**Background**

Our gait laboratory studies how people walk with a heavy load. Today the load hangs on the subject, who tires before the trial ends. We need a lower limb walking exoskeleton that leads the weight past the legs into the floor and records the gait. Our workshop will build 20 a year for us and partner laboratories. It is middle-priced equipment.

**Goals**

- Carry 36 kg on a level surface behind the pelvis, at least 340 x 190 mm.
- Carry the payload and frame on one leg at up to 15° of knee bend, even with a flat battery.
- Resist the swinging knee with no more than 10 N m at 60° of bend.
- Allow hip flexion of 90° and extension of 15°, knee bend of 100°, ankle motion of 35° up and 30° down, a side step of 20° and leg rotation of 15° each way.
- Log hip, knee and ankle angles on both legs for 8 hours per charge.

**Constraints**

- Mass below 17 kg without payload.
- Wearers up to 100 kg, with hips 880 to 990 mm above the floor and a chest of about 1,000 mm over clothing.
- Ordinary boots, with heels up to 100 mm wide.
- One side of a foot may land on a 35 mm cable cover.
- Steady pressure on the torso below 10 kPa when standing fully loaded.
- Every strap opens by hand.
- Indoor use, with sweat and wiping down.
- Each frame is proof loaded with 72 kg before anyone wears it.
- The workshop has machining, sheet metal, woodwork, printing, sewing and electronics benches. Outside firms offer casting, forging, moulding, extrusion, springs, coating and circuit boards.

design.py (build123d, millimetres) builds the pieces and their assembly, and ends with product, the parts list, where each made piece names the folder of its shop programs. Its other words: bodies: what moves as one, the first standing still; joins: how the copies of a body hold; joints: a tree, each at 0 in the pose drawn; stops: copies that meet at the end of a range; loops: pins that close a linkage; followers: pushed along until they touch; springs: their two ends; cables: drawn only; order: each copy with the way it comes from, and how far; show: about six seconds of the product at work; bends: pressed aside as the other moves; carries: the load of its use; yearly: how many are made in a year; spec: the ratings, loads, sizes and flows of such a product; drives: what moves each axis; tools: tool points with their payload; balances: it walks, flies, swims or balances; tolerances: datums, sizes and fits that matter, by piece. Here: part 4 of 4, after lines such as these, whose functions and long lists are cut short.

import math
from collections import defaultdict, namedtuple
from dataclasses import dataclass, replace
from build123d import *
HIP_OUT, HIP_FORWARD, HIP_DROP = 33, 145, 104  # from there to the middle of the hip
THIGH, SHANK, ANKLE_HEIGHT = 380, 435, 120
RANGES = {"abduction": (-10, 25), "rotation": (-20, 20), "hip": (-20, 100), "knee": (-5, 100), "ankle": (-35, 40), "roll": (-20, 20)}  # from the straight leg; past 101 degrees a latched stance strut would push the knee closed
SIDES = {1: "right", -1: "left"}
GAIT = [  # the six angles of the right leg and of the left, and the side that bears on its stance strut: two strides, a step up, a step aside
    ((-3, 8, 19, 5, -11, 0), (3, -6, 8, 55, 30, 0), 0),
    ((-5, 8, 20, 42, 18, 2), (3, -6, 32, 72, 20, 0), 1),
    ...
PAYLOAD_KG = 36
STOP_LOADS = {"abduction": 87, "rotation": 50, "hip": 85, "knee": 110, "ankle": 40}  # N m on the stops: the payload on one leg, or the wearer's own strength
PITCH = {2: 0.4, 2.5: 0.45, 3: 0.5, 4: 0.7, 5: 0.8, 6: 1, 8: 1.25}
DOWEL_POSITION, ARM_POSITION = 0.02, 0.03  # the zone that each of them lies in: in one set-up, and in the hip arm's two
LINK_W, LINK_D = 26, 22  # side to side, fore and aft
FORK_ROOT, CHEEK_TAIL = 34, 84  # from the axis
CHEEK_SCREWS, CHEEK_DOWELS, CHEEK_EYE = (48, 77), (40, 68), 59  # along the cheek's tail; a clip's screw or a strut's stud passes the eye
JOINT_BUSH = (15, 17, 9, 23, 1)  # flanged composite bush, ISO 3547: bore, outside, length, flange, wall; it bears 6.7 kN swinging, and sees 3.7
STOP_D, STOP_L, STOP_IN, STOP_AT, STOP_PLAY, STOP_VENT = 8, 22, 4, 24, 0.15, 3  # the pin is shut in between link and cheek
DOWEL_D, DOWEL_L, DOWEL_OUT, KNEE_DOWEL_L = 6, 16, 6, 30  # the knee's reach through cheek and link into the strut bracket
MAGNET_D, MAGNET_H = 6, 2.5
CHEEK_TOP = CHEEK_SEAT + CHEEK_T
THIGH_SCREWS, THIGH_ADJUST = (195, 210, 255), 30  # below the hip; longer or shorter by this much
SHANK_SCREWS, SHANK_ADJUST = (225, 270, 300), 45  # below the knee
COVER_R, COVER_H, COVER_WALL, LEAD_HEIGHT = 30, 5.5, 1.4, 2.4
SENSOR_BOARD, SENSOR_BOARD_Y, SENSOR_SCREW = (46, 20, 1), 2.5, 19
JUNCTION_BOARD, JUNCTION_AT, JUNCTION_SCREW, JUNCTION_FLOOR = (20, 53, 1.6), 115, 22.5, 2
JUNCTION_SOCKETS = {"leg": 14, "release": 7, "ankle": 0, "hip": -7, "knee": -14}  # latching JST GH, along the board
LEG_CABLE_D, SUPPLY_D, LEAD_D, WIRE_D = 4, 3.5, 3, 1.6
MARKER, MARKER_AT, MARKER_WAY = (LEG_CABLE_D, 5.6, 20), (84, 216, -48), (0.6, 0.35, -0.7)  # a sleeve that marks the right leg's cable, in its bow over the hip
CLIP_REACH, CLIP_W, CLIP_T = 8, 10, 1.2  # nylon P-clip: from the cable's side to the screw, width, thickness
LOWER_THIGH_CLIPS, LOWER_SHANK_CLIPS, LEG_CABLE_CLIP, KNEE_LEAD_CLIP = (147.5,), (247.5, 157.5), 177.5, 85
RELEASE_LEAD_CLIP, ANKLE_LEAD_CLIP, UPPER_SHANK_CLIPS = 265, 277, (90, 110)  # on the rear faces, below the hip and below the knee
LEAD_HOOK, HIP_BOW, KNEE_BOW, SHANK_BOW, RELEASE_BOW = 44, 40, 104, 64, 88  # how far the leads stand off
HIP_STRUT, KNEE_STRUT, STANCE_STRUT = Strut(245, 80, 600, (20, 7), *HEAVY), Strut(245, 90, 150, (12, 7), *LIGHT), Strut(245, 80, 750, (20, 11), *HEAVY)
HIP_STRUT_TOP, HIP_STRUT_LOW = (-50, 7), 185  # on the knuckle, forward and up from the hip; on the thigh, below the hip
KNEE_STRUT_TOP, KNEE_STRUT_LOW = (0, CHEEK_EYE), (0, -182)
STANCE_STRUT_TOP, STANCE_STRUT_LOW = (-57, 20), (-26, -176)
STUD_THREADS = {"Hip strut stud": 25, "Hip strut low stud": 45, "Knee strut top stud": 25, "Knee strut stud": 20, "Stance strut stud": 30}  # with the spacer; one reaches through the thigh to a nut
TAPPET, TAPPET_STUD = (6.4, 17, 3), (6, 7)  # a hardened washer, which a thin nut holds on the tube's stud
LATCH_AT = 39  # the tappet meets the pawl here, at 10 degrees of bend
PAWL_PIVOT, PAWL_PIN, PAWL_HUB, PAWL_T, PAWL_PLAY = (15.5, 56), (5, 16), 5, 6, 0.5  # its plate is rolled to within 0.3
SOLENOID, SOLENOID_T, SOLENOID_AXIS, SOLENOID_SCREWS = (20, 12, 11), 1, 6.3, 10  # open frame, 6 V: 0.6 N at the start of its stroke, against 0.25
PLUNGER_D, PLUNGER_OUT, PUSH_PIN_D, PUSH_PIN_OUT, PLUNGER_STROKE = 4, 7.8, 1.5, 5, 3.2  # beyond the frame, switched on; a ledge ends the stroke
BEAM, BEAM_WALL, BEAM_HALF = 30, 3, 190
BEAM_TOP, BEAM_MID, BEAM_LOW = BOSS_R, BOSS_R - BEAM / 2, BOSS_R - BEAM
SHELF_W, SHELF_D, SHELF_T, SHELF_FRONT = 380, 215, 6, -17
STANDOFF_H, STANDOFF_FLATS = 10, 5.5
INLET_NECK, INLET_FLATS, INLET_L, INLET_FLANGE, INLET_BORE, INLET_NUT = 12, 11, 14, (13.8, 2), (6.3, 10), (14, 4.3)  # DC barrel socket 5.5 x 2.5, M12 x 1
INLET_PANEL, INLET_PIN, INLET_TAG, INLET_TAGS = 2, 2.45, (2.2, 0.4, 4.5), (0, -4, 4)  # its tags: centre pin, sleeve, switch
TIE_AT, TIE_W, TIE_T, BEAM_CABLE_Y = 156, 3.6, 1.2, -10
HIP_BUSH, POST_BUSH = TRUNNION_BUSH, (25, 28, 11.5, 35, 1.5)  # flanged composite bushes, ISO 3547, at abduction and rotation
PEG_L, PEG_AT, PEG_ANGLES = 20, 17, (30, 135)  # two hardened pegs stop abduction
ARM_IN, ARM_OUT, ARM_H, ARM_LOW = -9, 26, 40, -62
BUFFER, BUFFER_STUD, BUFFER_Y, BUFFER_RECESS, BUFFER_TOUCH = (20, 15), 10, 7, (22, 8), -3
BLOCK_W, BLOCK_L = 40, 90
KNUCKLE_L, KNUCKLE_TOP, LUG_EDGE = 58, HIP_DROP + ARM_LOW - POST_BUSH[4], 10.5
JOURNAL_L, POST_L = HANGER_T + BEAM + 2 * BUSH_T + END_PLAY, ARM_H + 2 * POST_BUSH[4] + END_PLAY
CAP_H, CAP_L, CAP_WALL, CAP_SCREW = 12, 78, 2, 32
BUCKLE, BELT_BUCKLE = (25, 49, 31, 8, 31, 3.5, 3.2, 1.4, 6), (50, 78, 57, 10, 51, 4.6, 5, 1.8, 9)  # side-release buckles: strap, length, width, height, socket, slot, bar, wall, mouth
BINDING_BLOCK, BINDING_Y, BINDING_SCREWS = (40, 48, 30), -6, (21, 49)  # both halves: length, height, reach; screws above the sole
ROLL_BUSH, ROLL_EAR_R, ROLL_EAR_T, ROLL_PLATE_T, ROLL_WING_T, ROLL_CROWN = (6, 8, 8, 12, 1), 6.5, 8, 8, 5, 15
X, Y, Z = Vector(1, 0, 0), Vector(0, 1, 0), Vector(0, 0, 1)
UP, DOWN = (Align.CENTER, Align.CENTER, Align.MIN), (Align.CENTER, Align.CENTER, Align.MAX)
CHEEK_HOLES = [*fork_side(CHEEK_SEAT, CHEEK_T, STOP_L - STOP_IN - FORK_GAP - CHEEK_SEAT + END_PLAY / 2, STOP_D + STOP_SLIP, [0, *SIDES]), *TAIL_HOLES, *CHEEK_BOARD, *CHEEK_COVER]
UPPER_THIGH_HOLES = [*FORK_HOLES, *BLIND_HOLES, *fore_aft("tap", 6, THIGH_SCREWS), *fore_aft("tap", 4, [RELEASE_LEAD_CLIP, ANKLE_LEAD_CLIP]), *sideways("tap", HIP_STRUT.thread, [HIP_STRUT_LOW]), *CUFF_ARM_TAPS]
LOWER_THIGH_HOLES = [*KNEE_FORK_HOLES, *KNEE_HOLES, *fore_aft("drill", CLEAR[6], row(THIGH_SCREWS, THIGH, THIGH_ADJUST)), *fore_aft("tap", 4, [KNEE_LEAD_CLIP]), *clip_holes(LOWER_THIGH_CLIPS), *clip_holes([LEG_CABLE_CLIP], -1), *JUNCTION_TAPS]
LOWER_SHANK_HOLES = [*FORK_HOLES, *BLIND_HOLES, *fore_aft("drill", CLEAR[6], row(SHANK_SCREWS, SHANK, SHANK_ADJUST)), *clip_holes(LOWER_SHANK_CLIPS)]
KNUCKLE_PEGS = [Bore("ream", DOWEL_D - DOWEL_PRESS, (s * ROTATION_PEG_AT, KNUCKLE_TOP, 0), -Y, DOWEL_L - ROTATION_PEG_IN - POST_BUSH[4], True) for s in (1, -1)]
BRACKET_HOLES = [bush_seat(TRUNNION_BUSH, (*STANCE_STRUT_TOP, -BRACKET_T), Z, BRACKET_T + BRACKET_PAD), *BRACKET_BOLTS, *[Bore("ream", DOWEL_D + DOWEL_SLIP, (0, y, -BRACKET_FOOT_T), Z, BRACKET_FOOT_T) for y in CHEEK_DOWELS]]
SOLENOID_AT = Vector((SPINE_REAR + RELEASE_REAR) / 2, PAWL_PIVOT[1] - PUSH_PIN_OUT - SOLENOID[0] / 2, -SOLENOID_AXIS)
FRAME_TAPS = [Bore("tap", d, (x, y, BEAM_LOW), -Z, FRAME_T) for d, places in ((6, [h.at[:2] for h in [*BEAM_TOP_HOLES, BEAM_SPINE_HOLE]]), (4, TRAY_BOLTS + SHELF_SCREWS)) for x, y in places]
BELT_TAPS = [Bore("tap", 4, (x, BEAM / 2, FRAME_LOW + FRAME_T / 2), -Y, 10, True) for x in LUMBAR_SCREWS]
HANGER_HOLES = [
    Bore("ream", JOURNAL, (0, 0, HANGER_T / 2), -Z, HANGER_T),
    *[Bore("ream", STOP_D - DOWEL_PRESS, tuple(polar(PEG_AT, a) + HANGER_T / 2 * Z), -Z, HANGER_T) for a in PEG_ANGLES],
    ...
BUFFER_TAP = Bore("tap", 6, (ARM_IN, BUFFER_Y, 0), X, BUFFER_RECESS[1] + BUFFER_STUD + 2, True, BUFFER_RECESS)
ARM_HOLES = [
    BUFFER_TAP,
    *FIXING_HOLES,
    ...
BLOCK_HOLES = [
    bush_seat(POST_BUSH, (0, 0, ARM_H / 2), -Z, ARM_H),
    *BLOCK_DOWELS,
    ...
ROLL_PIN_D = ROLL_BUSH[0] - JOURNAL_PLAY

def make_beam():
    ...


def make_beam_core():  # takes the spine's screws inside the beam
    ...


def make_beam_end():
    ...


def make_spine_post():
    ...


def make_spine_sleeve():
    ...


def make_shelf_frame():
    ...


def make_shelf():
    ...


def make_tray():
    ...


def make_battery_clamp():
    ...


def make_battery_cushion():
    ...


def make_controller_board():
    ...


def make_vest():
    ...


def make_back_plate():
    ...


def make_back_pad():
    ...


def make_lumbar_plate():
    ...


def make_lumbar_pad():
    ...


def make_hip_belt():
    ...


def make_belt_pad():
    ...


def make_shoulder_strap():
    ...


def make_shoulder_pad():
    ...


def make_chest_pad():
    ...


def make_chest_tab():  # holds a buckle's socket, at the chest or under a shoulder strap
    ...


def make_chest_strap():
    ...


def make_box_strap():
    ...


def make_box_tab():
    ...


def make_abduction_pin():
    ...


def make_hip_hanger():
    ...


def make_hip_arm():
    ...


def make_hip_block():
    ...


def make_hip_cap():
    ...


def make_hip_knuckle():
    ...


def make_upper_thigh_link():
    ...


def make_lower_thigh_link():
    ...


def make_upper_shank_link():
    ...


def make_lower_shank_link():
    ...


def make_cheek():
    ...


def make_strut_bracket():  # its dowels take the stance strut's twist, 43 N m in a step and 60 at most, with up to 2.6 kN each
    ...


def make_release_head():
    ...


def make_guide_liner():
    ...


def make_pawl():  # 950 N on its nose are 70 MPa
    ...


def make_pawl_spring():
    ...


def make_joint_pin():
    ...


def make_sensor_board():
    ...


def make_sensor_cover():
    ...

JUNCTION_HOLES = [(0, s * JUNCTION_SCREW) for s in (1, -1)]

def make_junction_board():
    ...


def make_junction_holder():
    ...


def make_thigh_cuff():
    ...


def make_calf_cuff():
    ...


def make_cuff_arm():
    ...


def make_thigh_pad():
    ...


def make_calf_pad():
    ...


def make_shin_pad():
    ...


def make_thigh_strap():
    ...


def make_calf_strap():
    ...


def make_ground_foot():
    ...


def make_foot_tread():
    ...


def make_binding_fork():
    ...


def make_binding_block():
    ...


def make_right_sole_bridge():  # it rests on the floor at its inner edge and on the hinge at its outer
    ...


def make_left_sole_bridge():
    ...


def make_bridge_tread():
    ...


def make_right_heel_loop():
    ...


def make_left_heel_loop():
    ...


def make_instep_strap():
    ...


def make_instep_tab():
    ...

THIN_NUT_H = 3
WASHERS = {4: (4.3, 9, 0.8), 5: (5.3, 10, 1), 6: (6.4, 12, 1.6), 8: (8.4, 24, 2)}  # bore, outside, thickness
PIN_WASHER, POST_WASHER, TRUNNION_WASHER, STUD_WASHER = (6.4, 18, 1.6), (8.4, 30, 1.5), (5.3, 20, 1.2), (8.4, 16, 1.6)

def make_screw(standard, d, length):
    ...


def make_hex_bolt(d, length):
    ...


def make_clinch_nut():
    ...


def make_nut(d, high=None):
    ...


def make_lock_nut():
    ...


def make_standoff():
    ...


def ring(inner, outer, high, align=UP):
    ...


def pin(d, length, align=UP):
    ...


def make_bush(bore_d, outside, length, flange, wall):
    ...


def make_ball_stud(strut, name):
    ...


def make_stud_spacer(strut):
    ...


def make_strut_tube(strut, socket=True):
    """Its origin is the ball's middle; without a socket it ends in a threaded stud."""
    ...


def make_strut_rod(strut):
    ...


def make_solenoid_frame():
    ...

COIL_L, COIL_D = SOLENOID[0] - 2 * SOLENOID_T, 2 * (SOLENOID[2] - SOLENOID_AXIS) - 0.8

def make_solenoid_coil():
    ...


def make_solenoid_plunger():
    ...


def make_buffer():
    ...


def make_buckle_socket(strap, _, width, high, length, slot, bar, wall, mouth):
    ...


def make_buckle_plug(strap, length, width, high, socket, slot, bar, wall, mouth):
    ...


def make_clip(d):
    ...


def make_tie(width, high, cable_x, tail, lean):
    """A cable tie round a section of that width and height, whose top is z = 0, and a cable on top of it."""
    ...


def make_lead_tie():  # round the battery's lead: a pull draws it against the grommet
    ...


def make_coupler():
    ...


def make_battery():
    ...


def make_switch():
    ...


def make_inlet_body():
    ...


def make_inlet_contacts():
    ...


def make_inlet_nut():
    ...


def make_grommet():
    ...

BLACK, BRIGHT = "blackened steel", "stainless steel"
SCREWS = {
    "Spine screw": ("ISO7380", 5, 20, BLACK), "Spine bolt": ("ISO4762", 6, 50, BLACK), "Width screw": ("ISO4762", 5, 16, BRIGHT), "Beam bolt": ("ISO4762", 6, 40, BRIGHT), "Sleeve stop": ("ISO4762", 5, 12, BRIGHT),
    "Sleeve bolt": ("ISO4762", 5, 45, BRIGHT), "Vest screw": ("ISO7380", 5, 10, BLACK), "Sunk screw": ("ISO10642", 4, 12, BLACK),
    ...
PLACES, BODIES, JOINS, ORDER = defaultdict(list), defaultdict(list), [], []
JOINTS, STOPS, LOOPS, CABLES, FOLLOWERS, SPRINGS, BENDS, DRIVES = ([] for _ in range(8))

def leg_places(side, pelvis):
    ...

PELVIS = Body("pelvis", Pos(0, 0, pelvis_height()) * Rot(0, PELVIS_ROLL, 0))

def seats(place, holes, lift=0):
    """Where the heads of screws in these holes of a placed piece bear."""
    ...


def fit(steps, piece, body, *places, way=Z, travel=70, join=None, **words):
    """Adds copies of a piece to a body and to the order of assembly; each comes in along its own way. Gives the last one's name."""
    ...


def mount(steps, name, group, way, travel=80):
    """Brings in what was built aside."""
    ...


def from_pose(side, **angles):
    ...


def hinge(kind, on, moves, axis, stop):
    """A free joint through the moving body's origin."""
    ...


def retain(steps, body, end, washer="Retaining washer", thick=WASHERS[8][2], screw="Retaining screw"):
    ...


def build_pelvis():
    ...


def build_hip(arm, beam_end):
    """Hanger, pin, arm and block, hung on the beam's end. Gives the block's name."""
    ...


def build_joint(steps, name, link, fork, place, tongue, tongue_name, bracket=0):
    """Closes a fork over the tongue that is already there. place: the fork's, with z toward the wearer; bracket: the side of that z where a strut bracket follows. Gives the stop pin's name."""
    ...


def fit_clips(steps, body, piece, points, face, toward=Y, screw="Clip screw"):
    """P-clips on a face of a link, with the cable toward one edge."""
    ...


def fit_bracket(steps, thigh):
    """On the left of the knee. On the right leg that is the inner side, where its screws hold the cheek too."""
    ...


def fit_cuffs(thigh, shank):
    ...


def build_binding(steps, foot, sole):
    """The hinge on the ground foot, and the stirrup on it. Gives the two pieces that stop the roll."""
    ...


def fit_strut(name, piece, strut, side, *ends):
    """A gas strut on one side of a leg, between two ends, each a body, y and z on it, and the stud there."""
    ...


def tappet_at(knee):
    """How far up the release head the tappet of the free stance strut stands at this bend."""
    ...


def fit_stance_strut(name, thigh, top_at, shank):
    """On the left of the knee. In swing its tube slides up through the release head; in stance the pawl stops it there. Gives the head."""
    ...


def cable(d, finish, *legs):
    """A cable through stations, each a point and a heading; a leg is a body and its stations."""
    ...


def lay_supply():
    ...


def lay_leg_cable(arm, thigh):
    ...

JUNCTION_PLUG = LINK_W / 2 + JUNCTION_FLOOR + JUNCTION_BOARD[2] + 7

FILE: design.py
def lay_leads(thigh, shank, head):
    """From the junction board to the three sensors and the solenoid. Each bow holds the spare for the whole range at the longest setting."""
    lift, aside = CLIP_T + LEAD_D / 2, CLIP_REACH + LEAD_D / 2
    inner, rear, front, right = -LINK_W / 2 - lift, -LINK_D / 2 - lift, 1.5 * LINK_D + 8, thigh.side * aside

    def start(name, way=1):
        z, edge = JUNCTION_AT + JUNCTION_SOCKETS[name] - THIGH, LINK_D + way * (front - LINK_D)
        return [((JUNCTION_PLUG, LINK_D, z), X), ((JUNCTION_PLUG + 9.5, (LINK_D + edge) / 2, z), way * Y), ((JUNCTION_PLUG, edge, z), -X), ((0, edge, z), -X)]

    def sensor(y, z, way, bracket=False):
        face = -CHEEK_TOP - LEAD_HEIGHT
        beside = [((inner, y + aside, z - way * (CHEEK_EYE - CLIP_W / 2)), way * Z)]
        over = [((face - 1.7, y + aside, z - way * (CHEEK_EYE - 4)), way * Z), ((face - 1.4, y + 2.2, z - way * (FORK_ROOT + 3.5)), (0.15, -0.45, way))]  # the strut bracket's foot
        return [*(over if bracket else beside), *[((face, y, z - way * reach), way * Z) for reach in (COVER_R - 1, SENSOR_BOARD_Y + SENSOR_BOARD[1] / 2 - 0.5)]]

    def clips(y, heights, way):
        return [((inner, y + aside, z), way * Z) for z in heights]

    def on_edge(x, y, z):
        return [((x, y, z + k * CLIP_W / 2), -Z) for k in (1, -1)]

    def rearward(name, x, clip):
        """Over the thigh's joint, to a clip behind it: 120 long or more, for 100."""
        top, out = LEAD_HOOK - clip, JUNCTION_PLUG + 12 + x / 2
        return [*start(name, -1)[:2], ((out, rear - 2, top - 20), (0, -0.4, 0.9)), (((out + x) / 2, rear - 9, top), -X), ((x, rear - 4, top - 19), (0, 0.3, -1)), *on_edge(x, rear, -clip)]

    bow = [((inner, LINK_D + aside - 6, 18 - HIP_STRUT_LOW), (0, -0.6, 0.8)), ((inner, -HIP_BOW, -122), Z)]  # 230 long, for 206
    up = clips(LINK_D, [h - THIGH for h in LOWER_THIGH_CLIPS], 1) + bow + clips(0, [-CHEEK_EYE - CLIP_W / 2], 1)
    cable(LEAD_D, "black rubber", (thigh, *start("hip"), ((inner, front - 4, JUNCTION_AT + 18 - THIGH), Z), *up, *sensor(0, 0, 1)))
    cable(LEAD_D, "black rubber", (thigh, *start("knee"), *on_edge(-aside, LINK_D - rear, KNEE_LEAD_CLIP - THIGH), *sensor(LINK_D, -THIGH, -1, thigh.side > 0)))

    loop = [((right, -KNEE_BOW / 2, 72 - THIGH), (0, -0.95, -0.3)), ((right / 2, -KNEE_BOW, 22 - THIGH), -Z)]  # 245 long or more, for 220 at the knee's stop
    behind = [((0, -KNEE_BOW / 2 - 10, -58), (0, 1, -0.2)), *[((-aside, rear, k * CLIP_W / 2 - z), -Z) for k, z in zip((1, -1), UPPER_SHANK_CLIPS)]]
    across = [((inner, rear, -132), (-0.2, 0.5, -0.85)), ((inner, 6, -141), Y), ((inner, SHANK_BOW - 22, -130), Y), ((inner, SHANK_BOW, -148), (0, -0.2, -1))]  # 160 long, for 131
    down = clips(LINK_D, [h - SHANK for h in (*LOWER_SHANK_CLIPS, CHEEK_EYE + CLIP_W / 2)], -1)
    cable(LEAD_D, "black rubber", (thigh, *rearward("ankle", right, ANKLE_LEAD_CLIP), *loop), (shank, *behind, *across, *down, *sensor(LINK_D, -SHANK, -1)))

    coil = Vector(SOLENOID_AT.X + COIL_D / 2, SOLENOID_AT.Y + COIL_L / 4, 0)
    loop = [((-right, y, -RELEASE_LEAD_CLIP - 24), -Y) for y in (-36, -RELEASE_BOW)]  # 165 long or more, for less than 150 at the full bend
    back = [(coil + Vector(reach, 0, z), way) for reach, z, way in ((54, -13, Z), (38, 0, -X), (0, 0, -X))]
    cable(LEAD_D, "white plastic", (thigh, *rearward("release", -right, RELEASE_LEAD_CLIP), *loop), (head, *back))


def build_leg(side, beam_end):
    arm, knuckle, thigh, shank, foot, sole = leg_places(side, PELVIS.place)
    name, across, half = SIDES[side], side * X, LINK_W / 2
    block = build_hip(arm, beam_end)

    low = []
    ground = fit(low, "Ground foot", foot, foot.at(z=across, y=-Z), way=None)
    fit(low, "Foot tread", foot, foot.at((0, 0, -ANKLE_HEIGHT)), way=-Z, join=(ground, "glue"))
    ankle_stop = (build_joint(low, f"{name} ankle", "Lower shank link", shank, shank.at((0, LINK_D, -SHANK), -X, Z), foot, ground), ground)
    fit_clips(low, shank, "Lead clip", [(-half, LINK_D, CHEEK_EYE - SHANK)], -X, screw="Long clip screw")
    fit_clips(low, shank, "Lead clip", [(-half, LINK_D, y - SHANK) for y in LOWER_SHANK_CLIPS], -X)
    roll_stop = build_binding(low, foot, sole)

    middle = []
    tongue = fit(middle, "Upper shank link", shank, shank.at(z=across, y=-Z), way=None)
    knee_stop = (build_joint(middle, f"{name} knee", "Lower thigh link", thigh, thigh.at((0, LINK_D, -THIGH), -X, Z), shank, tongue, side), tongue)
    fit_bracket(middle, thigh)
    fit_clips(middle, thigh, "Lead clip", [(0, 1.5 * LINK_D, KNEE_LEAD_CLIP - THIGH)], Y, -X)
    fit_clips(middle, shank, "Lead clip", [(0, -LINK_D / 2, -y) for y in UPPER_SHANK_CLIPS], -Y, -X)
    fit_clips(middle, thigh, "Lead clip", [(-half, LINK_D, y - THIGH) for y in LOWER_THIGH_CLIPS], -X)
    fit_clips(middle, thigh, "Cable clip", [(half, LINK_D, LEG_CABLE_CLIP - THIGH)], X)
    place = thigh.at((half, LINK_D, JUNCTION_AT - THIGH), X)
    fit(middle, "Junction holder", thigh, place)
    fit(middle, "Junction board", thigh, place * Pos(0, 0, JUNCTION_FLOOR))
    fit(middle, "Junction screw", thigh, *[place * Pos(*at, JUNCTION_FLOOR + JUNCTION_BOARD[2]) for at in JUNCTION_HOLES])

    top, place = [], knuckle.at(z=across, y=Z)
    tongue = fit(top, "Hip knuckle", knuckle, place, way=None)
    peg = fit(top, "Rotation peg", knuckle, *seats(place, KNUCKLE_PEGS, -KNUCKLE_PEGS[0].depth), join=(tongue, "press"))
    stop = build_joint(top, f"{name} hip", "Upper thigh link", thigh, thigh.at(z=-X, y=-Z), knuckle, tongue)
    fit_clips(top, thigh, "Lead clip", [(-half, 0, -CHEEK_EYE)], -X, screw="Long clip screw")
    fit_clips(top, thigh, "Lead clip", [(0, -LINK_D / 2, -ANKLE_LEAD_CLIP)], -Y, across)
    fit_clips(top, thigh, "Lead clip", [(0, -LINK_D / 2, -RELEASE_LEAD_CLIP)], -Y, -across)

    mount(ORDER, f"{name} upper thigh", top, knuckle.way(-Z), 50)
    retain(ORDER, knuckle, knuckle.at((0, 0, KNUCKLE_TOP + POST_L)), "Post washer", POST_WASHER[2])
    place = arm.at((HIP_OUT, HIP_FORWARD, ARM_LOW + ARM_H))
    cap = fit(ORDER, "Hip cap", arm, place)
    fit(ORDER, "Cap screw", arm, *[place * Pos(0, s * CAP_SCREW, 4) for s in (1, -1)])
    fit(ORDER, "Long cap tie" if side > 0 else "Cap tie", arm, place * Pos(0, 0, CAP_H), way=None, in_place="tied", join=(cap, "tie"))
    for group, label, body, screws in ((middle, "knee", thigh, THIGH_SCREWS), (low, "lower leg", shank, SHANK_SCREWS)):
        mount(ORDER, f"{name} {label} group", group, body.way(Y), 40)
        fit(ORDER, "Adjusting screw", body, *[body.at((0, 1.5 * LINK_D, -y), Y) for y in screws])

    knee = Vector(LINK_D, -THIGH)
    knee_top, stance_top = (tuple(knee + Vector(at))[:2] for at in (KNEE_STRUT_TOP, STANCE_STRUT_TOP))
    fit_strut(f"{name} hip strut", "Hip strut", HIP_STRUT, -1, (knuckle, HIP_STRUT_TOP, "stud"), (thigh, (0, -HIP_STRUT_LOW), "low stud"))
    retain(ORDER, thigh, thigh.at((half, 0, -HIP_STRUT_LOW), X), "Stud washer", STUD_WASHER[2], "Stud nut")
    fit_strut(f"{name} knee strut", "Knee strut", KNEE_STRUT, side, (thigh, knee_top, "top stud"), (shank, KNEE_STRUT_LOW, "stud"))
    head = fit_stance_strut(name, thigh, stance_top, shank)
    fit_cuffs(thigh, shank)

    hinge("rotation", arm, knuckle, -side * knuckle.way(Z), (peg, block))
    hinge("hip", knuckle, thigh, thigh.way(across), (stop, tongue))
    hinge("knee", thigh, shank, -shank.way(across), knee_stop)
    hinge("ankle", shank, foot, foot.way(across), ankle_stop)
    hinge("roll", foot, sole, -side * sole.way(Y), roll_stop)
    lay_leg_cable(arm, thigh)
    lay_leads(thigh, shank, head)


for leg_side, leg_beam_end in build_pelvis().items():
    build_leg(leg_side, leg_beam_end)
lay_supply()


def walk():
    """The gait. A solenoid switches while its knee is straight; the shut pawl holds the tube, and the strut gives."""
    before = 0
    for right, left, bearing in GAIT:
        legs = {side: dict(zip(RANGES, angles)) for side, angles in zip(SIDES, (right, left))}
        if bearing != before:
            yield {"move": {f"{name} release": -PLUNGER_STROKE * (side == bearing) for side, name in SIDES.items()}, "seconds": 0.15}
        strokes = {f"{name} stance strut stroke": min(0, LATCH_AT - tappet_at(legs[side]["knee"])) * (side == bearing) for side, name in SIDES.items()}
        yield {"move": from_pose(1, **legs[1]) | from_pose(-1, **legs[-1]) | strokes, "seconds": 0.75}
        before = bearing


def copies(piece, name):
    return [place * piece for place in PLACES[name]]


def screws(name):
    standard, d, length, _ = SCREWS[name]
    return copies(make_hex_bolt(d, length) if standard == "ISO4017" else make_screw(standard, d, length), name)


if __name__ == "__main__":
    assembly = Compound(children=[
        *copies(make_beam(), "Beam"),  # Beam
        *copies(make_beam_core(), "Beam core"),  # Beam core
        *copies(make_beam_end(), "Beam end"),  # Beam end
        *copies(make_spine_post(), "Spine post"),  # Spine post
        *copies(make_spine_sleeve(), "Spine sleeve"),  # Spine sleeve
        *copies(make_shelf_frame(), "Shelf frame"),  # Shelf frame
        *copies(make_hip_arm(), "Hip arm"),  # Hip arm
        *copies(make_hip_block(), "Hip block"),  # Hip block
        *copies(make_upper_thigh_link(), "Upper thigh link"),  # Upper thigh link
        *copies(make_lower_thigh_link(), "Lower thigh link"),  # Lower thigh link
        *copies(make_upper_shank_link(), "Upper shank link"),  # Upper shank link
        *copies(make_lower_shank_link(), "Lower shank link"),  # Lower shank link
        *copies(make_cheek(), "Cheek"),  # Cheek
        *copies(make_binding_block(), "Binding block"),  # Binding block
        *copies(make_binding_fork(), "Binding fork"),  # Binding fork
        *copies(make_hip_hanger(), "Hip hanger"),  # Hip hanger
        *copies(make_hip_knuckle(), "Hip knuckle"),  # Hip knuckle
        *copies(make_ground_foot(), "Ground foot"),  # Ground foot
        *copies(make_tray(), "Tray"),  # Tray
        *copies(make_back_plate(), "Back plate"),  # Back plate
        *copies(make_lumbar_plate(), "Lumbar plate"),  # Lumbar plate
        *copies(make_cuff_arm(), "Cuff arm"),  # Cuff arm
        *copies(make_right_sole_bridge(), "Right sole bridge"),  # Right sole bridge
        *copies(make_left_sole_bridge(), "Left sole bridge"),  # Left sole bridge
        *copies(make_shelf(), "Shelf"),  # Shelf
        *copies(make_abduction_pin(), "Abduction pin"),  # Abduction pin
        *copies(make_joint_pin(), "Joint pin"),  # Joint pin
        *copies(make_strut_bracket(), "Strut bracket"),  # Strut bracket
        *copies(make_release_head(), "Release head"),  # Release head
        *copies(make_guide_liner(), "Guide liner"),  # Guide liner
        *copies(make_pawl(), "Pawl"),  # Pawl
        *copies(make_pawl_spring(), "Pawl spring"),  # Pawl spring
        *copies(make_battery_clamp(), "Battery clamp"),  # Battery clamp
        *copies(make_hip_cap(), "Hip cap"),  # Hip cap
        *copies(make_sensor_cover(), "Sensor cover"),  # Sensor cover
        *copies(make_thigh_cuff(), "Thigh cuff"),  # Thigh cuff
        *copies(make_calf_cuff(), "Calf cuff"),  # Calf cuff
        *copies(make_right_heel_loop(), "Right heel loop"),  # Right heel loop
        *copies(make_left_heel_loop(), "Left heel loop"),  # Left heel loop
        *copies(make_junction_holder(), "Junction holder"),  # Junction holder
        *copies(make_vest(), "Vest"),  # Vest
        *copies(make_shoulder_strap(), "Shoulder strap"),  # Shoulder strap
        *copies(make_chest_tab(), "Chest tab"),  # Chest tab
        *copies(make_chest_strap(), "Chest strap"),  # Chest strap
        *copies(make_hip_belt(), "Hip belt"),  # Hip belt
        *copies(make_thigh_strap(), "Thigh strap"),  # Thigh strap
        *copies(make_calf_strap(), "Calf strap"),  # Calf strap
        *copies(make_instep_strap(), "Instep strap"),  # Instep strap
        *copies(make_instep_tab(), "Instep tab"),  # Instep tab
        *copies(make_box_strap(), "Box strap"),  # Box strap
        *copies(make_box_tab(), "Box tab"),  # Box tab
        *copies(make_back_pad(), "Back pad"),  # Back pad
        *copies(make_lumbar_pad(), "Lumbar pad"),  # Lumbar pad
        *copies(make_belt_pad(), "Belt pad"),  # Belt pad
        *copies(make_shoulder_pad(), "Shoulder pad"),  # Shoulder pad
        *copies(make_battery_cushion(), "Battery cushion"),  # Battery cushion
        *copies(make_thigh_pad(), "Thigh pad"),  # Thigh pad
        *copies(make_calf_pad(), "Calf pad"),  # Calf pad
        *copies(make_shin_pad(), "Shin pad"),  # Shin pad

        *copies(make_chest_pad(), "Chest pad"),  # Chest pad
        *copies(make_foot_tread(), "Foot tread"),  # Foot tread
        *copies(make_bridge_tread(), "Bridge tread"),  # Bridge tread
        *copies(make_controller_board(), "Controller board"),  # Controller board
        *copies(make_sensor_board(), "Sensor board"),  # Sensor board
        *copies(make_junction_board(), "Junction board"),  # Junction board
        *copies(make_ball_stud(HIP_STRUT, "Hip strut stud"), "Hip strut stud"),  # Hip strut stud
        *copies(make_ball_stud(HIP_STRUT, "Hip strut low stud"), "Hip strut low stud"),  # Hip strut low stud
        *copies(make_strut_tube(HIP_STRUT), "Hip strut tube"),  # Hip strut tube
        *copies(make_strut_rod(HIP_STRUT), "Hip strut rod"),  # Hip strut rod
        *copies(make_stud_spacer(HIP_STRUT), "Hip strut spacer"),  # Hip strut spacer
        *copies(make_ball_stud(KNEE_STRUT, "Knee strut stud"), "Knee strut stud"),  # Knee strut stud
        *copies(make_ball_stud(KNEE_STRUT, "Knee strut top stud"), "Knee strut top stud"),  # Knee strut top stud
        *copies(make_strut_tube(KNEE_STRUT), "Knee strut tube"),  # Knee strut tube
        *copies(make_strut_rod(KNEE_STRUT), "Knee strut rod"),  # Knee strut rod
        *copies(make_stud_spacer(KNEE_STRUT), "Knee strut spacer"),  # Knee strut spacer
        *copies(make_ball_stud(STANCE_STRUT, "Stance strut stud"), "Stance strut stud"),  # Stance strut stud
        *copies(make_strut_tube(STANCE_STRUT, socket=False), "Stance strut tube"),  # Stance strut tube
        *copies(make_strut_rod(STANCE_STRUT), "Stance strut rod"),  # Stance strut rod
        *copies(make_stud_spacer(STANCE_STRUT), "Stance strut spacer"),  # Stance strut spacer
        *copies(ring(*TAPPET), "Tappet"),  # Tappet
        *copies(make_nut(TAPPET_STUD[0], THIN_NUT_H), "Tappet nut"),  # Tappet nut
        *copies(make_solenoid_frame(), "Solenoid frame"),  # Solenoid frame
        *copies(make_solenoid_coil(), "Solenoid coil"),  # Solenoid coil
        *copies(make_solenoid_plunger(), "Solenoid plunger"),  # Solenoid plunger
        *copies(pin(*PAWL_PIN), "Pawl pin"),  # Pawl pin
        *copies(make_buffer(), "Abduction buffer"),  # Abduction buffer
        *copies(make_bush(*ROLL_BUSH), "Roll bush"),  # Roll bush
        *copies(pin(ROLL_PIN_D, BINDING_BLOCK[0]), "Roll pin"),  # Roll pin
        *copies(pin(DOWEL_D, KNEE_DOWEL_L), "Knee dowel"),  # Knee dowel
        *copies(make_bush(*JOINT_BUSH), "Joint bush"),  # Joint bush
        *copies(make_bush(*HIP_BUSH), "Bush"),  # Bush
        *copies(make_bush(*POST_BUSH), "Post bush"),  # Post bush
        *copies(pin(STOP_D, STOP_L), "Stop pin"),  # Stop pin
        *copies(pin(STOP_D, PEG_L), "Stop peg"),  # Stop peg
        *copies(pin(DOWEL_D, DOWEL_L), "Rotation peg"),  # Rotation peg
        *copies(pin(DOWEL_D, DOWEL_L), "Dowel"),  # Dowel
        *copies(pin(MAGNET_D, MAGNET_H), "Magnet"),  # Magnet
        *copies(ring(*WASHERS[8]), "Retaining washer"),  # Retaining washer
        *copies(ring(*POST_WASHER), "Post washer"),  # Post washer
        *copies(ring(*PIN_WASHER), "Pin washer"),  # Pin washer
        *copies(ring(*WASHERS[6]), "Cuff washer"),  # Cuff washer
        *copies(ring(*TRUNNION_WASHER), "Trunnion washer"),  # Trunnion washer
        *copies(ring(*WASHERS[6]), "Beam washer"),  # Beam washer
        *copies(ring(*WASHERS[5]), "Sleeve washer"),  # Sleeve washer
        *copies(ring(*WASHERS[5]), "Strap washer"),  # Strap washer
        *copies(ring(*WASHERS[4]), "Small washer"),  # Small washer
        *copies(make_nut(4), "Small nut"),  # Small nut
        *copies(ring(*STUD_WASHER), "Stud washer"),  # Stud washer
        *copies(make_nut(HIP_STRUT.thread), "Stud nut"),  # Stud nut
        *copies(make_lock_nut(), "Sleeve nut"),  # Sleeve nut
        *copies(make_clinch_nut(), "Clinch nut"),  # Clinch nut
        *copies(ring(3, 4, 6, DOWN), "Clamp insert"),  # Clamp insert
        *copies(ring(4, 5, 8, DOWN), "Small insert"),  # Small insert
        *copies(make_standoff(), "Standoff"),  # Standoff
        *copies(make_battery(), "Battery"),  # Battery
        *copies(make_switch(), "Main switch"),  # Main switch
        *copies(make_inlet_body(), "Inlet body"),  # Inlet body
        *copies(make_inlet_contacts(), "Inlet contacts"),  # Inlet contacts
        *copies(make_inlet_nut(), "Inlet nut"),  # Inlet nut
        *copies(make_grommet(), "Grommet"),  # Grommet
        *copies(make_buckle_socket(*BUCKLE), "Buckle socket"),  # Buckle socket
        *copies(make_buckle_plug(*BUCKLE), "Buckle plug"),  # Buckle plug
        *copies(make_buckle_socket(*BELT_BUCKLE), "Belt buckle socket"),  # Belt buckle socket
        *copies(make_buckle_plug(*BELT_BUCKLE), "Belt buckle plug"),  # Belt buckle plug
        *copies(make_clip(LEAD_D), "Lead clip"),  # Lead clip
        *copies(make_clip(LEG_CABLE_D), "Cable clip"),  # Cable clip
        *copies(make_tie(BEAM, BEAM, BEAM_CABLE_Y, 0, Z), "Beam tie"),  # Beam tie
        *copies(make_tie(BEAM, BEAM, BEAM_CABLE_Y, 50, (0, 0.35, 1)), "Long beam tie"),  # Long beam tie
        *copies(make_tie(BLOCK_W, CAP_WALL, 0, 0, X), "Cap tie"),  # Cap tie
        *copies(make_tie(BLOCK_W, CAP_WALL, 0, 80, X), "Long cap tie"),  # Long cap tie
        *copies(make_lead_tie(), "Lead tie"),  # Lead tie
        *copies(ring(*MARKER), "Cable marker"),  # Cable marker
        *copies(make_coupler(), "Cable coupler"),  # Cable coupler
        *screws("Spine screw"),  # Spine screw
        *screws("Spine bolt"),  # Spine bolt
        *screws("Width screw"),  # Width screw
        *screws("Beam bolt"),  # Beam bolt
        *screws("Sleeve stop"),  # Sleeve stop
        *screws("Sleeve bolt"),  # Sleeve bolt
        *screws("Vest screw"),  # Vest screw
        *screws("Sunk screw"),  # Sunk screw
        *screws("Tray screw"),  # Tray screw
        *screws("Standoff screw"),  # Standoff screw
        *screws("Tray bolt"),  # Tray bolt
        *screws("Retaining screw"),  # Retaining screw
        *screws("Hanger screw"),  # Hanger screw
        *screws("Block screw"),  # Block screw
        *screws("Cap screw"),  # Cap screw
        *screws("Cheek screw"),  # Cheek screw
        *screws("Sensor screw"),  # Sensor screw
        *screws("Cover screw"),  # Cover screw
        *screws("Adjusting screw"),  # Adjusting screw
        *screws("Cuff arm screw"),  # Cuff arm screw
        *screws("Thigh cuff screw"),  # Thigh cuff screw
        *screws("Calf cuff screw"),  # Calf cuff screw
        *screws("Binding bolt"),  # Binding bolt
        *screws("Heel screw"),  # Heel screw
        *screws("Strap screw"),  # Strap screw
        *screws("Clip screw"),  # Clip screw
        *screws("Junction screw"),  # Junction screw
        *screws("Pin screw"),  # Pin screw
        *screws("Bracket screw"),  # Bracket screw
        *screws("Long bracket screw"),  # Long bracket screw
        *screws("Long clip screw"),  # Long clip screw
        *screws("Trunnion screw"),  # Trunnion screw
        *screws("Solenoid screw"),  # Solenoid screw
    ])

ANODISED, NYLON, WEBBING, FOAM = "black anodised", "#2a2b30 plastic", "black fabric", "black foam"
MADE = {
    ("aluminium 6061-T6", ANODISED): ["Beam", "Beam core", "Spine post", "Spine sleeve", "Shelf frame", "Hip arm", "Hip block", "Upper thigh link", "Lower thigh link", "Lower shank link", "Cheek", "Binding block", "Binding fork"],
    ("aluminium 7075-T6", ANODISED): ["Beam end", "Hip hanger", "Hip knuckle", "Upper shank link", "Ground foot"],
    ("aluminium 5052-H32", ANODISED): ["Tray", "Back plate", "Lumbar plate", "Cuff arm", "Right sole bridge", "Left sole bridge"],
    ("plywood", "#55505a paint"): ["Shelf"],
    ("alloy steel 42CrMo4", BLACK): ["Abduction pin"],
    ("stainless steel 303", BRIGHT): ["Joint pin"],
    ("aluminium 7075-T6", "aluminium"): ["Strut bracket", "Release head"],
    ("acetal (POM)", "white plastic"): ["Guide liner"],
    ("wear steel 450 HB", BLACK): ["Pawl"],
    ("stainless steel 304", BRIGHT): ["Pawl spring"],
    ("PA12", NYLON): ["Battery clamp", "Hip cap", "Sensor cover", "Thigh cuff", "Calf cuff", "Right heel loop", "Left heel loop"],
    ("PA12", "#b4501e plastic"): ["Junction holder"],
    ("fabric", WEBBING): ["Vest", "Shoulder strap", "Chest tab", "Chest strap", "Hip belt", "Thigh strap", "Calf strap", "Instep strap", "Instep tab", "Box strap", "Box tab"],
    ("foam", FOAM): ["Back pad", "Lumbar pad", "Belt pad", "Shoulder pad", "Battery cushion", "Thigh pad", "Calf pad", "Shin pad", "Chest pad"],
    ("rubber NR", "black rubber"): ["Foot tread", "Bridge tread"],
    ("FR4", "green"): ["Controller board", "Sensor board"],
    ("FR4", "black"): ["Junction board"],
}


def thread(male, d, length, pitch=None, start=0):
    return {"male": male, "d": d, "pitch": pitch or PITCH[d], "from": [0, 0, start], "to": [0, 0, start + length]}


def strut_pieces(piece, strut, tube_grams, rod_grams, spacer_grams, ends="ball sockets", **studs):
    """studs: grams."""
    name = f"gas spring {strut.rod}/{strut.tube}, stroke {strut.stroke}, length {strut.length}, {strut.newtons} N, {ends}, long M{strut.thread} ball studs"
    studs = {f"{piece} {stud.replace('_', ' ')}": grams for stud, grams in studs.items()}
    return {
        **{stud: {"bought": name, "material": "zinc steel", "finish": "zinc steel", "grams": grams, "threads": [thread(True, strut.thread, -STUD_THREADS[stud])]} for stud, grams in studs.items()},
        f"{piece} tube": {"bought": name, "material": "mild steel S235", "finish": "#c4c4cc paint", "grams": tube_grams},
        f"{piece} rod": {"bought": name, "material": "steel C35", "finish": "chrome", "grams": rod_grams},
        f"{piece} spacer": {"bought": "steel spacer sleeve M{}, {} x {}".format(strut.thread, *strut.spacer), "material": "steel", "finish": "zinc steel", "grams": spacer_grams},
    }


def bush_piece(size, grams):
    return {"bought": "flanged composite bush {} x {} x {}, flange {}".format(*size), "material": "mild steel strip with sintered bronze and PTFE lining", "finish": "tin-plated steel", "grams": grams}


def buckle_pieces(piece, size, *grams):
    return {f"{piece} {half}": {"bought": f"side-release buckle {size[0]} mm, acetal, black", "material": "pom", "finish": "black plastic", "grams": g} for half, g in zip(("socket", "plug"), grams)}


SOLENOID_NAME = "pull or push solenoid 6 V, 3 W, frame 20 x 12 x 11, stroke 4, without spring"
INLET = "DC barrel socket, panel 5.5 x 2.5, M12, 24 V 5 A"
TIE = {"bought": "cable tie 3.6 x 200, nylon, 180 N", "material": "pa66", "finish": "black plastic", "grams": 1, "flexible": True}
CLIP = {"material": "pa6", "finish": "black plastic", "grams": 0.5, "flexible": True}
BOUGHT = {
    **{name: {"bought": f"{standard} M{d}x{length}", "finish": finish} for name, (standard, d, length, finish) in SCREWS.items()},
    **strut_pieces("Hip strut", HIP_STRUT, 91, 60, 14, stud=18, low_stud=25),
    **strut_pieces("Knee strut", KNEE_STRUT, 65, 34, 4.5, stud=8, top_stud=9),
    **strut_pieces("Stance strut", STANCE_STRUT, 80, 60, 22, "ball socket on the rod, M6 stud on the tube", stud=20),
    "Tappet": {"bought": "hardened washer M6, 6.4 x 17 x 3, DIN 6340", "material": "hardened steel", "finish": BLACK, "grams": 4.6},
    "Tappet nut": {"bought": "ISO4035 M6", "finish": BRIGHT},
    "Solenoid frame": {"bought": SOLENOID_NAME, "material": "zinc steel", "finish": "zinc steel", "grams": 4.52, "threads": [{"male": False, "d": 2, "pitch": PITCH[2], "from": [x, 0, 0], "to": [x, 0, SOLENOID_T]} for x in (-SOLENOID_SCREWS / 2, SOLENOID_SCREWS / 2)]},
    "Solenoid coil": {"bought": SOLENOID_NAME, "material": "copper wire", "finish": "black tape", "grams": 5.72},
    "Solenoid plunger": {"bought": SOLENOID_NAME, "material": "nickel-plated steel", "finish": "steel", "grams": 2.15},
    "Abduction buffer": {"bought": "polyurethane buffer {} x {}, 95 Shore A, M6 stud".format(*BUFFER), "material": "polyurethane rubber", "finish": "black rubber", "grams": 11, "threads": [thread(True, BUFFER_TAP.d, -BUFFER_STUD)]},
    "Roll pin": {"bought": f"precision shaft {ROLL_BUSH[0]} f7 x {BINDING_BLOCK[0]}, hardened stainless steel", "material": "hardened stainless steel", "finish": "ground steel", "grams": 8.7},
    "Roll bush": bush_piece(ROLL_BUSH, 1.79),
    "Joint bush": bush_piece(JOINT_BUSH, 4.8),
    "Bush": bush_piece(HIP_BUSH, 6.29),
    "Post bush": bush_piece(POST_BUSH, 14.6),
    **{
        name: {"bought": f"hardened dowel pin {d} m6 x {length}, steel, ISO 8734", "material": "hardened steel", "finish": "ground steel", "grams": grams}
        for name, d, length, grams in (("Stop pin", STOP_D, STOP_L, 8.6), ("Stop peg", STOP_D, PEG_L, 7.8), ("Rotation peg", DOWEL_D, DOWEL_L, 3.5), ("Dowel", DOWEL_D, DOWEL_L, 3.5), ("Knee dowel", DOWEL_D, KNEE_DOWEL_L, 6.6), ("Pawl pin", *PAWL_PIN, 2.4))
    },
    "Magnet": {"bought": f"encoder magnet {MAGNET_D} x {MAGNET_H}, NdFeB N35H, diametrically magnetised", "material": "neodymium, nickel-plated", "finish": "nickel", "grams": 0.5},
    "Post washer": {"bought": "large or penny washer M8, 30 x 1.5, steel", "material": "steel", "finish": BLACK, "grams": 7.7},
    "Pin washer": {"bought": "large washer M6, 6.4 x 18 x 1.6, ISO 7093", "material": "steel", "finish": BLACK, "grams": 2.8},
    "Cuff washer": {"bought": "ISO7089 M6", "finish": BRIGHT},
    "Trunnion washer": {"bought": "large or penny washer M5, 20 x 1.2, zinc steel", "material": "zinc steel", "finish": "zinc steel", "grams": 2.7},
    "Retaining washer": {"bought": "large washer M8, 8.4 x 24 x 2, ISO 7093", "material": "steel", "finish": BLACK, "grams": 6.2},
    "Small washer": {"bought": "ISO7089 M4", "finish": BRIGHT},
    "Beam washer": {"bought": "ISO7089 M6", "finish": BLACK},
    "Sleeve washer": {"bought": "ISO7089 M5", "finish": BRIGHT},
    "Strap washer": {"bought": "ISO7089 M5", "finish": BLACK},
    "Small nut": {"bought": "ISO4032 M4", "finish": BRIGHT},
    "Stud washer": {"bought": "ISO7089 M8", "finish": BLACK},
    "Stud nut": {"bought": "ISO4032 M8", "finish": BLACK},
    "Sleeve nut": {"bought": "ISO7040 M5", "finish": BRIGHT},
    "Clinch nut": {"bought": "CLINCH M5"},
    "Clamp insert": {"bought": "INSERT M3x6"},
    "Small insert": {"bought": "INSERT M4x8"},
    "Standoff": {"bought": f"hexagon standoff M3 x {STANDOFF_H}, female-female, 5.5 across flats, brass", "material": "brass", "finish": "brass", "grams": 1.7, "threads": [thread(False, 3, STANDOFF_H)]},
    "Battery": {"bought": "lithium-ion battery pack 2S 18650, 7.4 V 3.4 Ah, with protection board, 10k thermistor and three-pole JST XH plug", "material": "cells in PVC sleeve", "finish": "#34466e plastic", "grams": 98},
    "Main switch": {"bought": "SWITCH rocker", "finish": "black plastic"},
    "Grommet": {"bought": "rubber grommet for a 12 mm hole, 12 x 8, 3 mm panel", "material": "rubber", "finish": "black rubber", "grams": 1.03, "flexible": True},
    "Inlet body": {"bought": INLET, "material": "pa6, glass-filled", "finish": "black plastic", "grams": 2.01, "threads": [thread(True, INLET_NECK, -INLET_L, 1)]},
    "Inlet contacts": {"bought": INLET, "material": "brass, nickel-plated", "finish": "nickel", "grams": 0.55},
    "Inlet nut": {"bought": INLET, "material": "brass, nickel-plated", "finish": "nickel", "grams": 2.07, "threads": [thread(False, INLET_NECK, -INLET_NUT[1], 1, -INLET_PANEL)]},
    **buckle_pieces("Buckle", BUCKLE, 3.2, 2.8),
    **buckle_pieces("Belt buckle", BELT_BUCKLE, 12, 11),
    "Cable marker": {"bought": "heat-shrink sleeve 9/3, adhesive-lined, 20 long, black", "material": "polyolefin", "finish": "black plastic", "grams": 0.3, "flexible": True},
    "Cable coupler": {"bought": "in-line cable coupler, 6 poles, 1 A, white", "material": "pvc", "finish": "white plastic", "grams": 5},
    "Lead clip": {"bought": "nylon P-clip 3 mm, 10 wide, M4, black", **CLIP},
    "Cable clip": {"bought": "nylon P-clip 4 mm, 10 wide, M4, black", **CLIP},
    **{name: TIE for name in ("Beam tie", "Long beam tie", "Cap tie", "Long cap tie", "Lead tie")},
}
BOUGHT["Stance strut tube"]["threads"] = [{"male": True, "d": TAPPET_STUD[0], "pitch": PITCH[TAPPET_STUD[0]], "from": [STANCE_STRUT.end, 0, 0], "to": [STANCE_STRUT.end - TAPPET_STUD[1], 0, 0]}]

PIECES = {name: {"folder": name.lower().replace(" ", "_"), "material": material, "finish": finish} for (material, finish), names in MADE.items() for name in names}
PIECES["Shelf frame"]["threads"] = [{"male": False, "d": h.d, "pitch": PITCH[h.d], "from": list(h.at), "to": list(Vector(h.at) + h.way * h.depth)} for h in FRAME_TAPS + BELT_TAPS]
DOWELLED = {
    "Cheek": CHEEK_HOLES, "Upper thigh link": UPPER_THIGH_HOLES, "Lower thigh link": LOWER_THIGH_HOLES, "Lower shank link": LOWER_SHANK_HOLES,
    "Strut bracket": BRACKET_HOLES, "Hip hanger": HANGER_HOLES, "Hip arm": ARM_HOLES, "Hip block": BLOCK_HOLES,
}
TOLERANCES = {
    name: {"general": "ISO 2768-mK", "features": [{"at": list(Vector(h.at) + h.way * h.depth / 2), "d": h.d, "size": "H7", "position": ARM_POSITION if holes is ARM_HOLES else DOWEL_POSITION} for h in holes if h.kind == "ream"]}
    for name, holes in DOWELLED.items()
}

product = {
    "name": "Passive load-carrying leg exoskeleton",
    "yearly": 20,
    "pieces": PIECES | BOUGHT,
    "tolerances": TOLERANCES,
    "bodies": BODIES,
    "joins": JOINS,
    "joints": JOINTS,
    "stops": STOPS,
    "loops": LOOPS,
    "followers": FOLLOWERS,
    "springs": SPRINGS,
    "bends": BENDS,
    "drives": DRIVES,
    # Rails: 7.4 V, 0.3 A (0.9 while a solenoid pulls in) from the battery, by the black three-core lead, a 2 A fuse and the main switch (two wires); from it 5 V and then 3.3 V, 0.8 A, by two regulators on the controller.
    # A 10 V, 1 A adapter in the inlet under the tray (two wires) feeds the controller's charger, which reads the pack's thermistor and charges it in place at 0.67 A.
    # Each leg's white six-core cable brings 7.4 V and ground to its junction board, and the solenoid's return and three pulse-width angle signals back to the controller.
    # A 3.3 V regulator there feeds the hip, knee and ankle sensors by three-core leads, 15 mA each. They read all round, so each magnet may sit at any angle: the zero is stored with the legs straight.
    # A white two-core lead runs to the solenoid, 0.6 A, which a MOSFET with a freewheel diode on the controller pulses from the 7.4 V.
    # It opens the pawl for 0.25 s when the hip is behind and the knee straight, until the tappet has passed; the pawl falls in again when the knee straightens for the heel strike.
    # A buzzer on the controller sounds when the pack is down to 6.8 V.
    # All ends are keyed JST plugs. No motor moves a limb, so there is no brake or stop button: the main switch cuts the solenoids, and without current both stance struts bear.
    "cables": CABLES,
    "order": ORDER,  # every screw and stud that ends in metal goes in with medium threadlocker, and inserts are melted in; the joins leave both unsaid
    "show": list(walk()),
    "tools": [{"on": "Shelf-1", "at": list(PELVIS.point(0, SHELF_FRONT - SHELF_D / 2, BEAM_LOW + SHELF_T)), "payload_kg": PAYLOAD_KG}],
    # The payload lies 270 behind the hips: 95 N m. The hip struts take 65 of them when the wearer stands; the rest is a couple of 145 N between the chest pads and the lumbar pad, at 5 and 8 kPa.
    "carries": [{"on": ["Shelf-1"], "newtons": round(9.81 * PAYLOAD_KG)}],
    "balances": True,  # it walks, but only its wearer keeps it upright
    "spec": {
        "grams": 13000,  # an estimate
        "volts": 7.4, "watts": 2.1, "run_hours": 8,
        "loads": [{"joint": f"right {kind}", "newton_metres": moment} for kind, moment in STOP_LOADS.items()],
    },
}
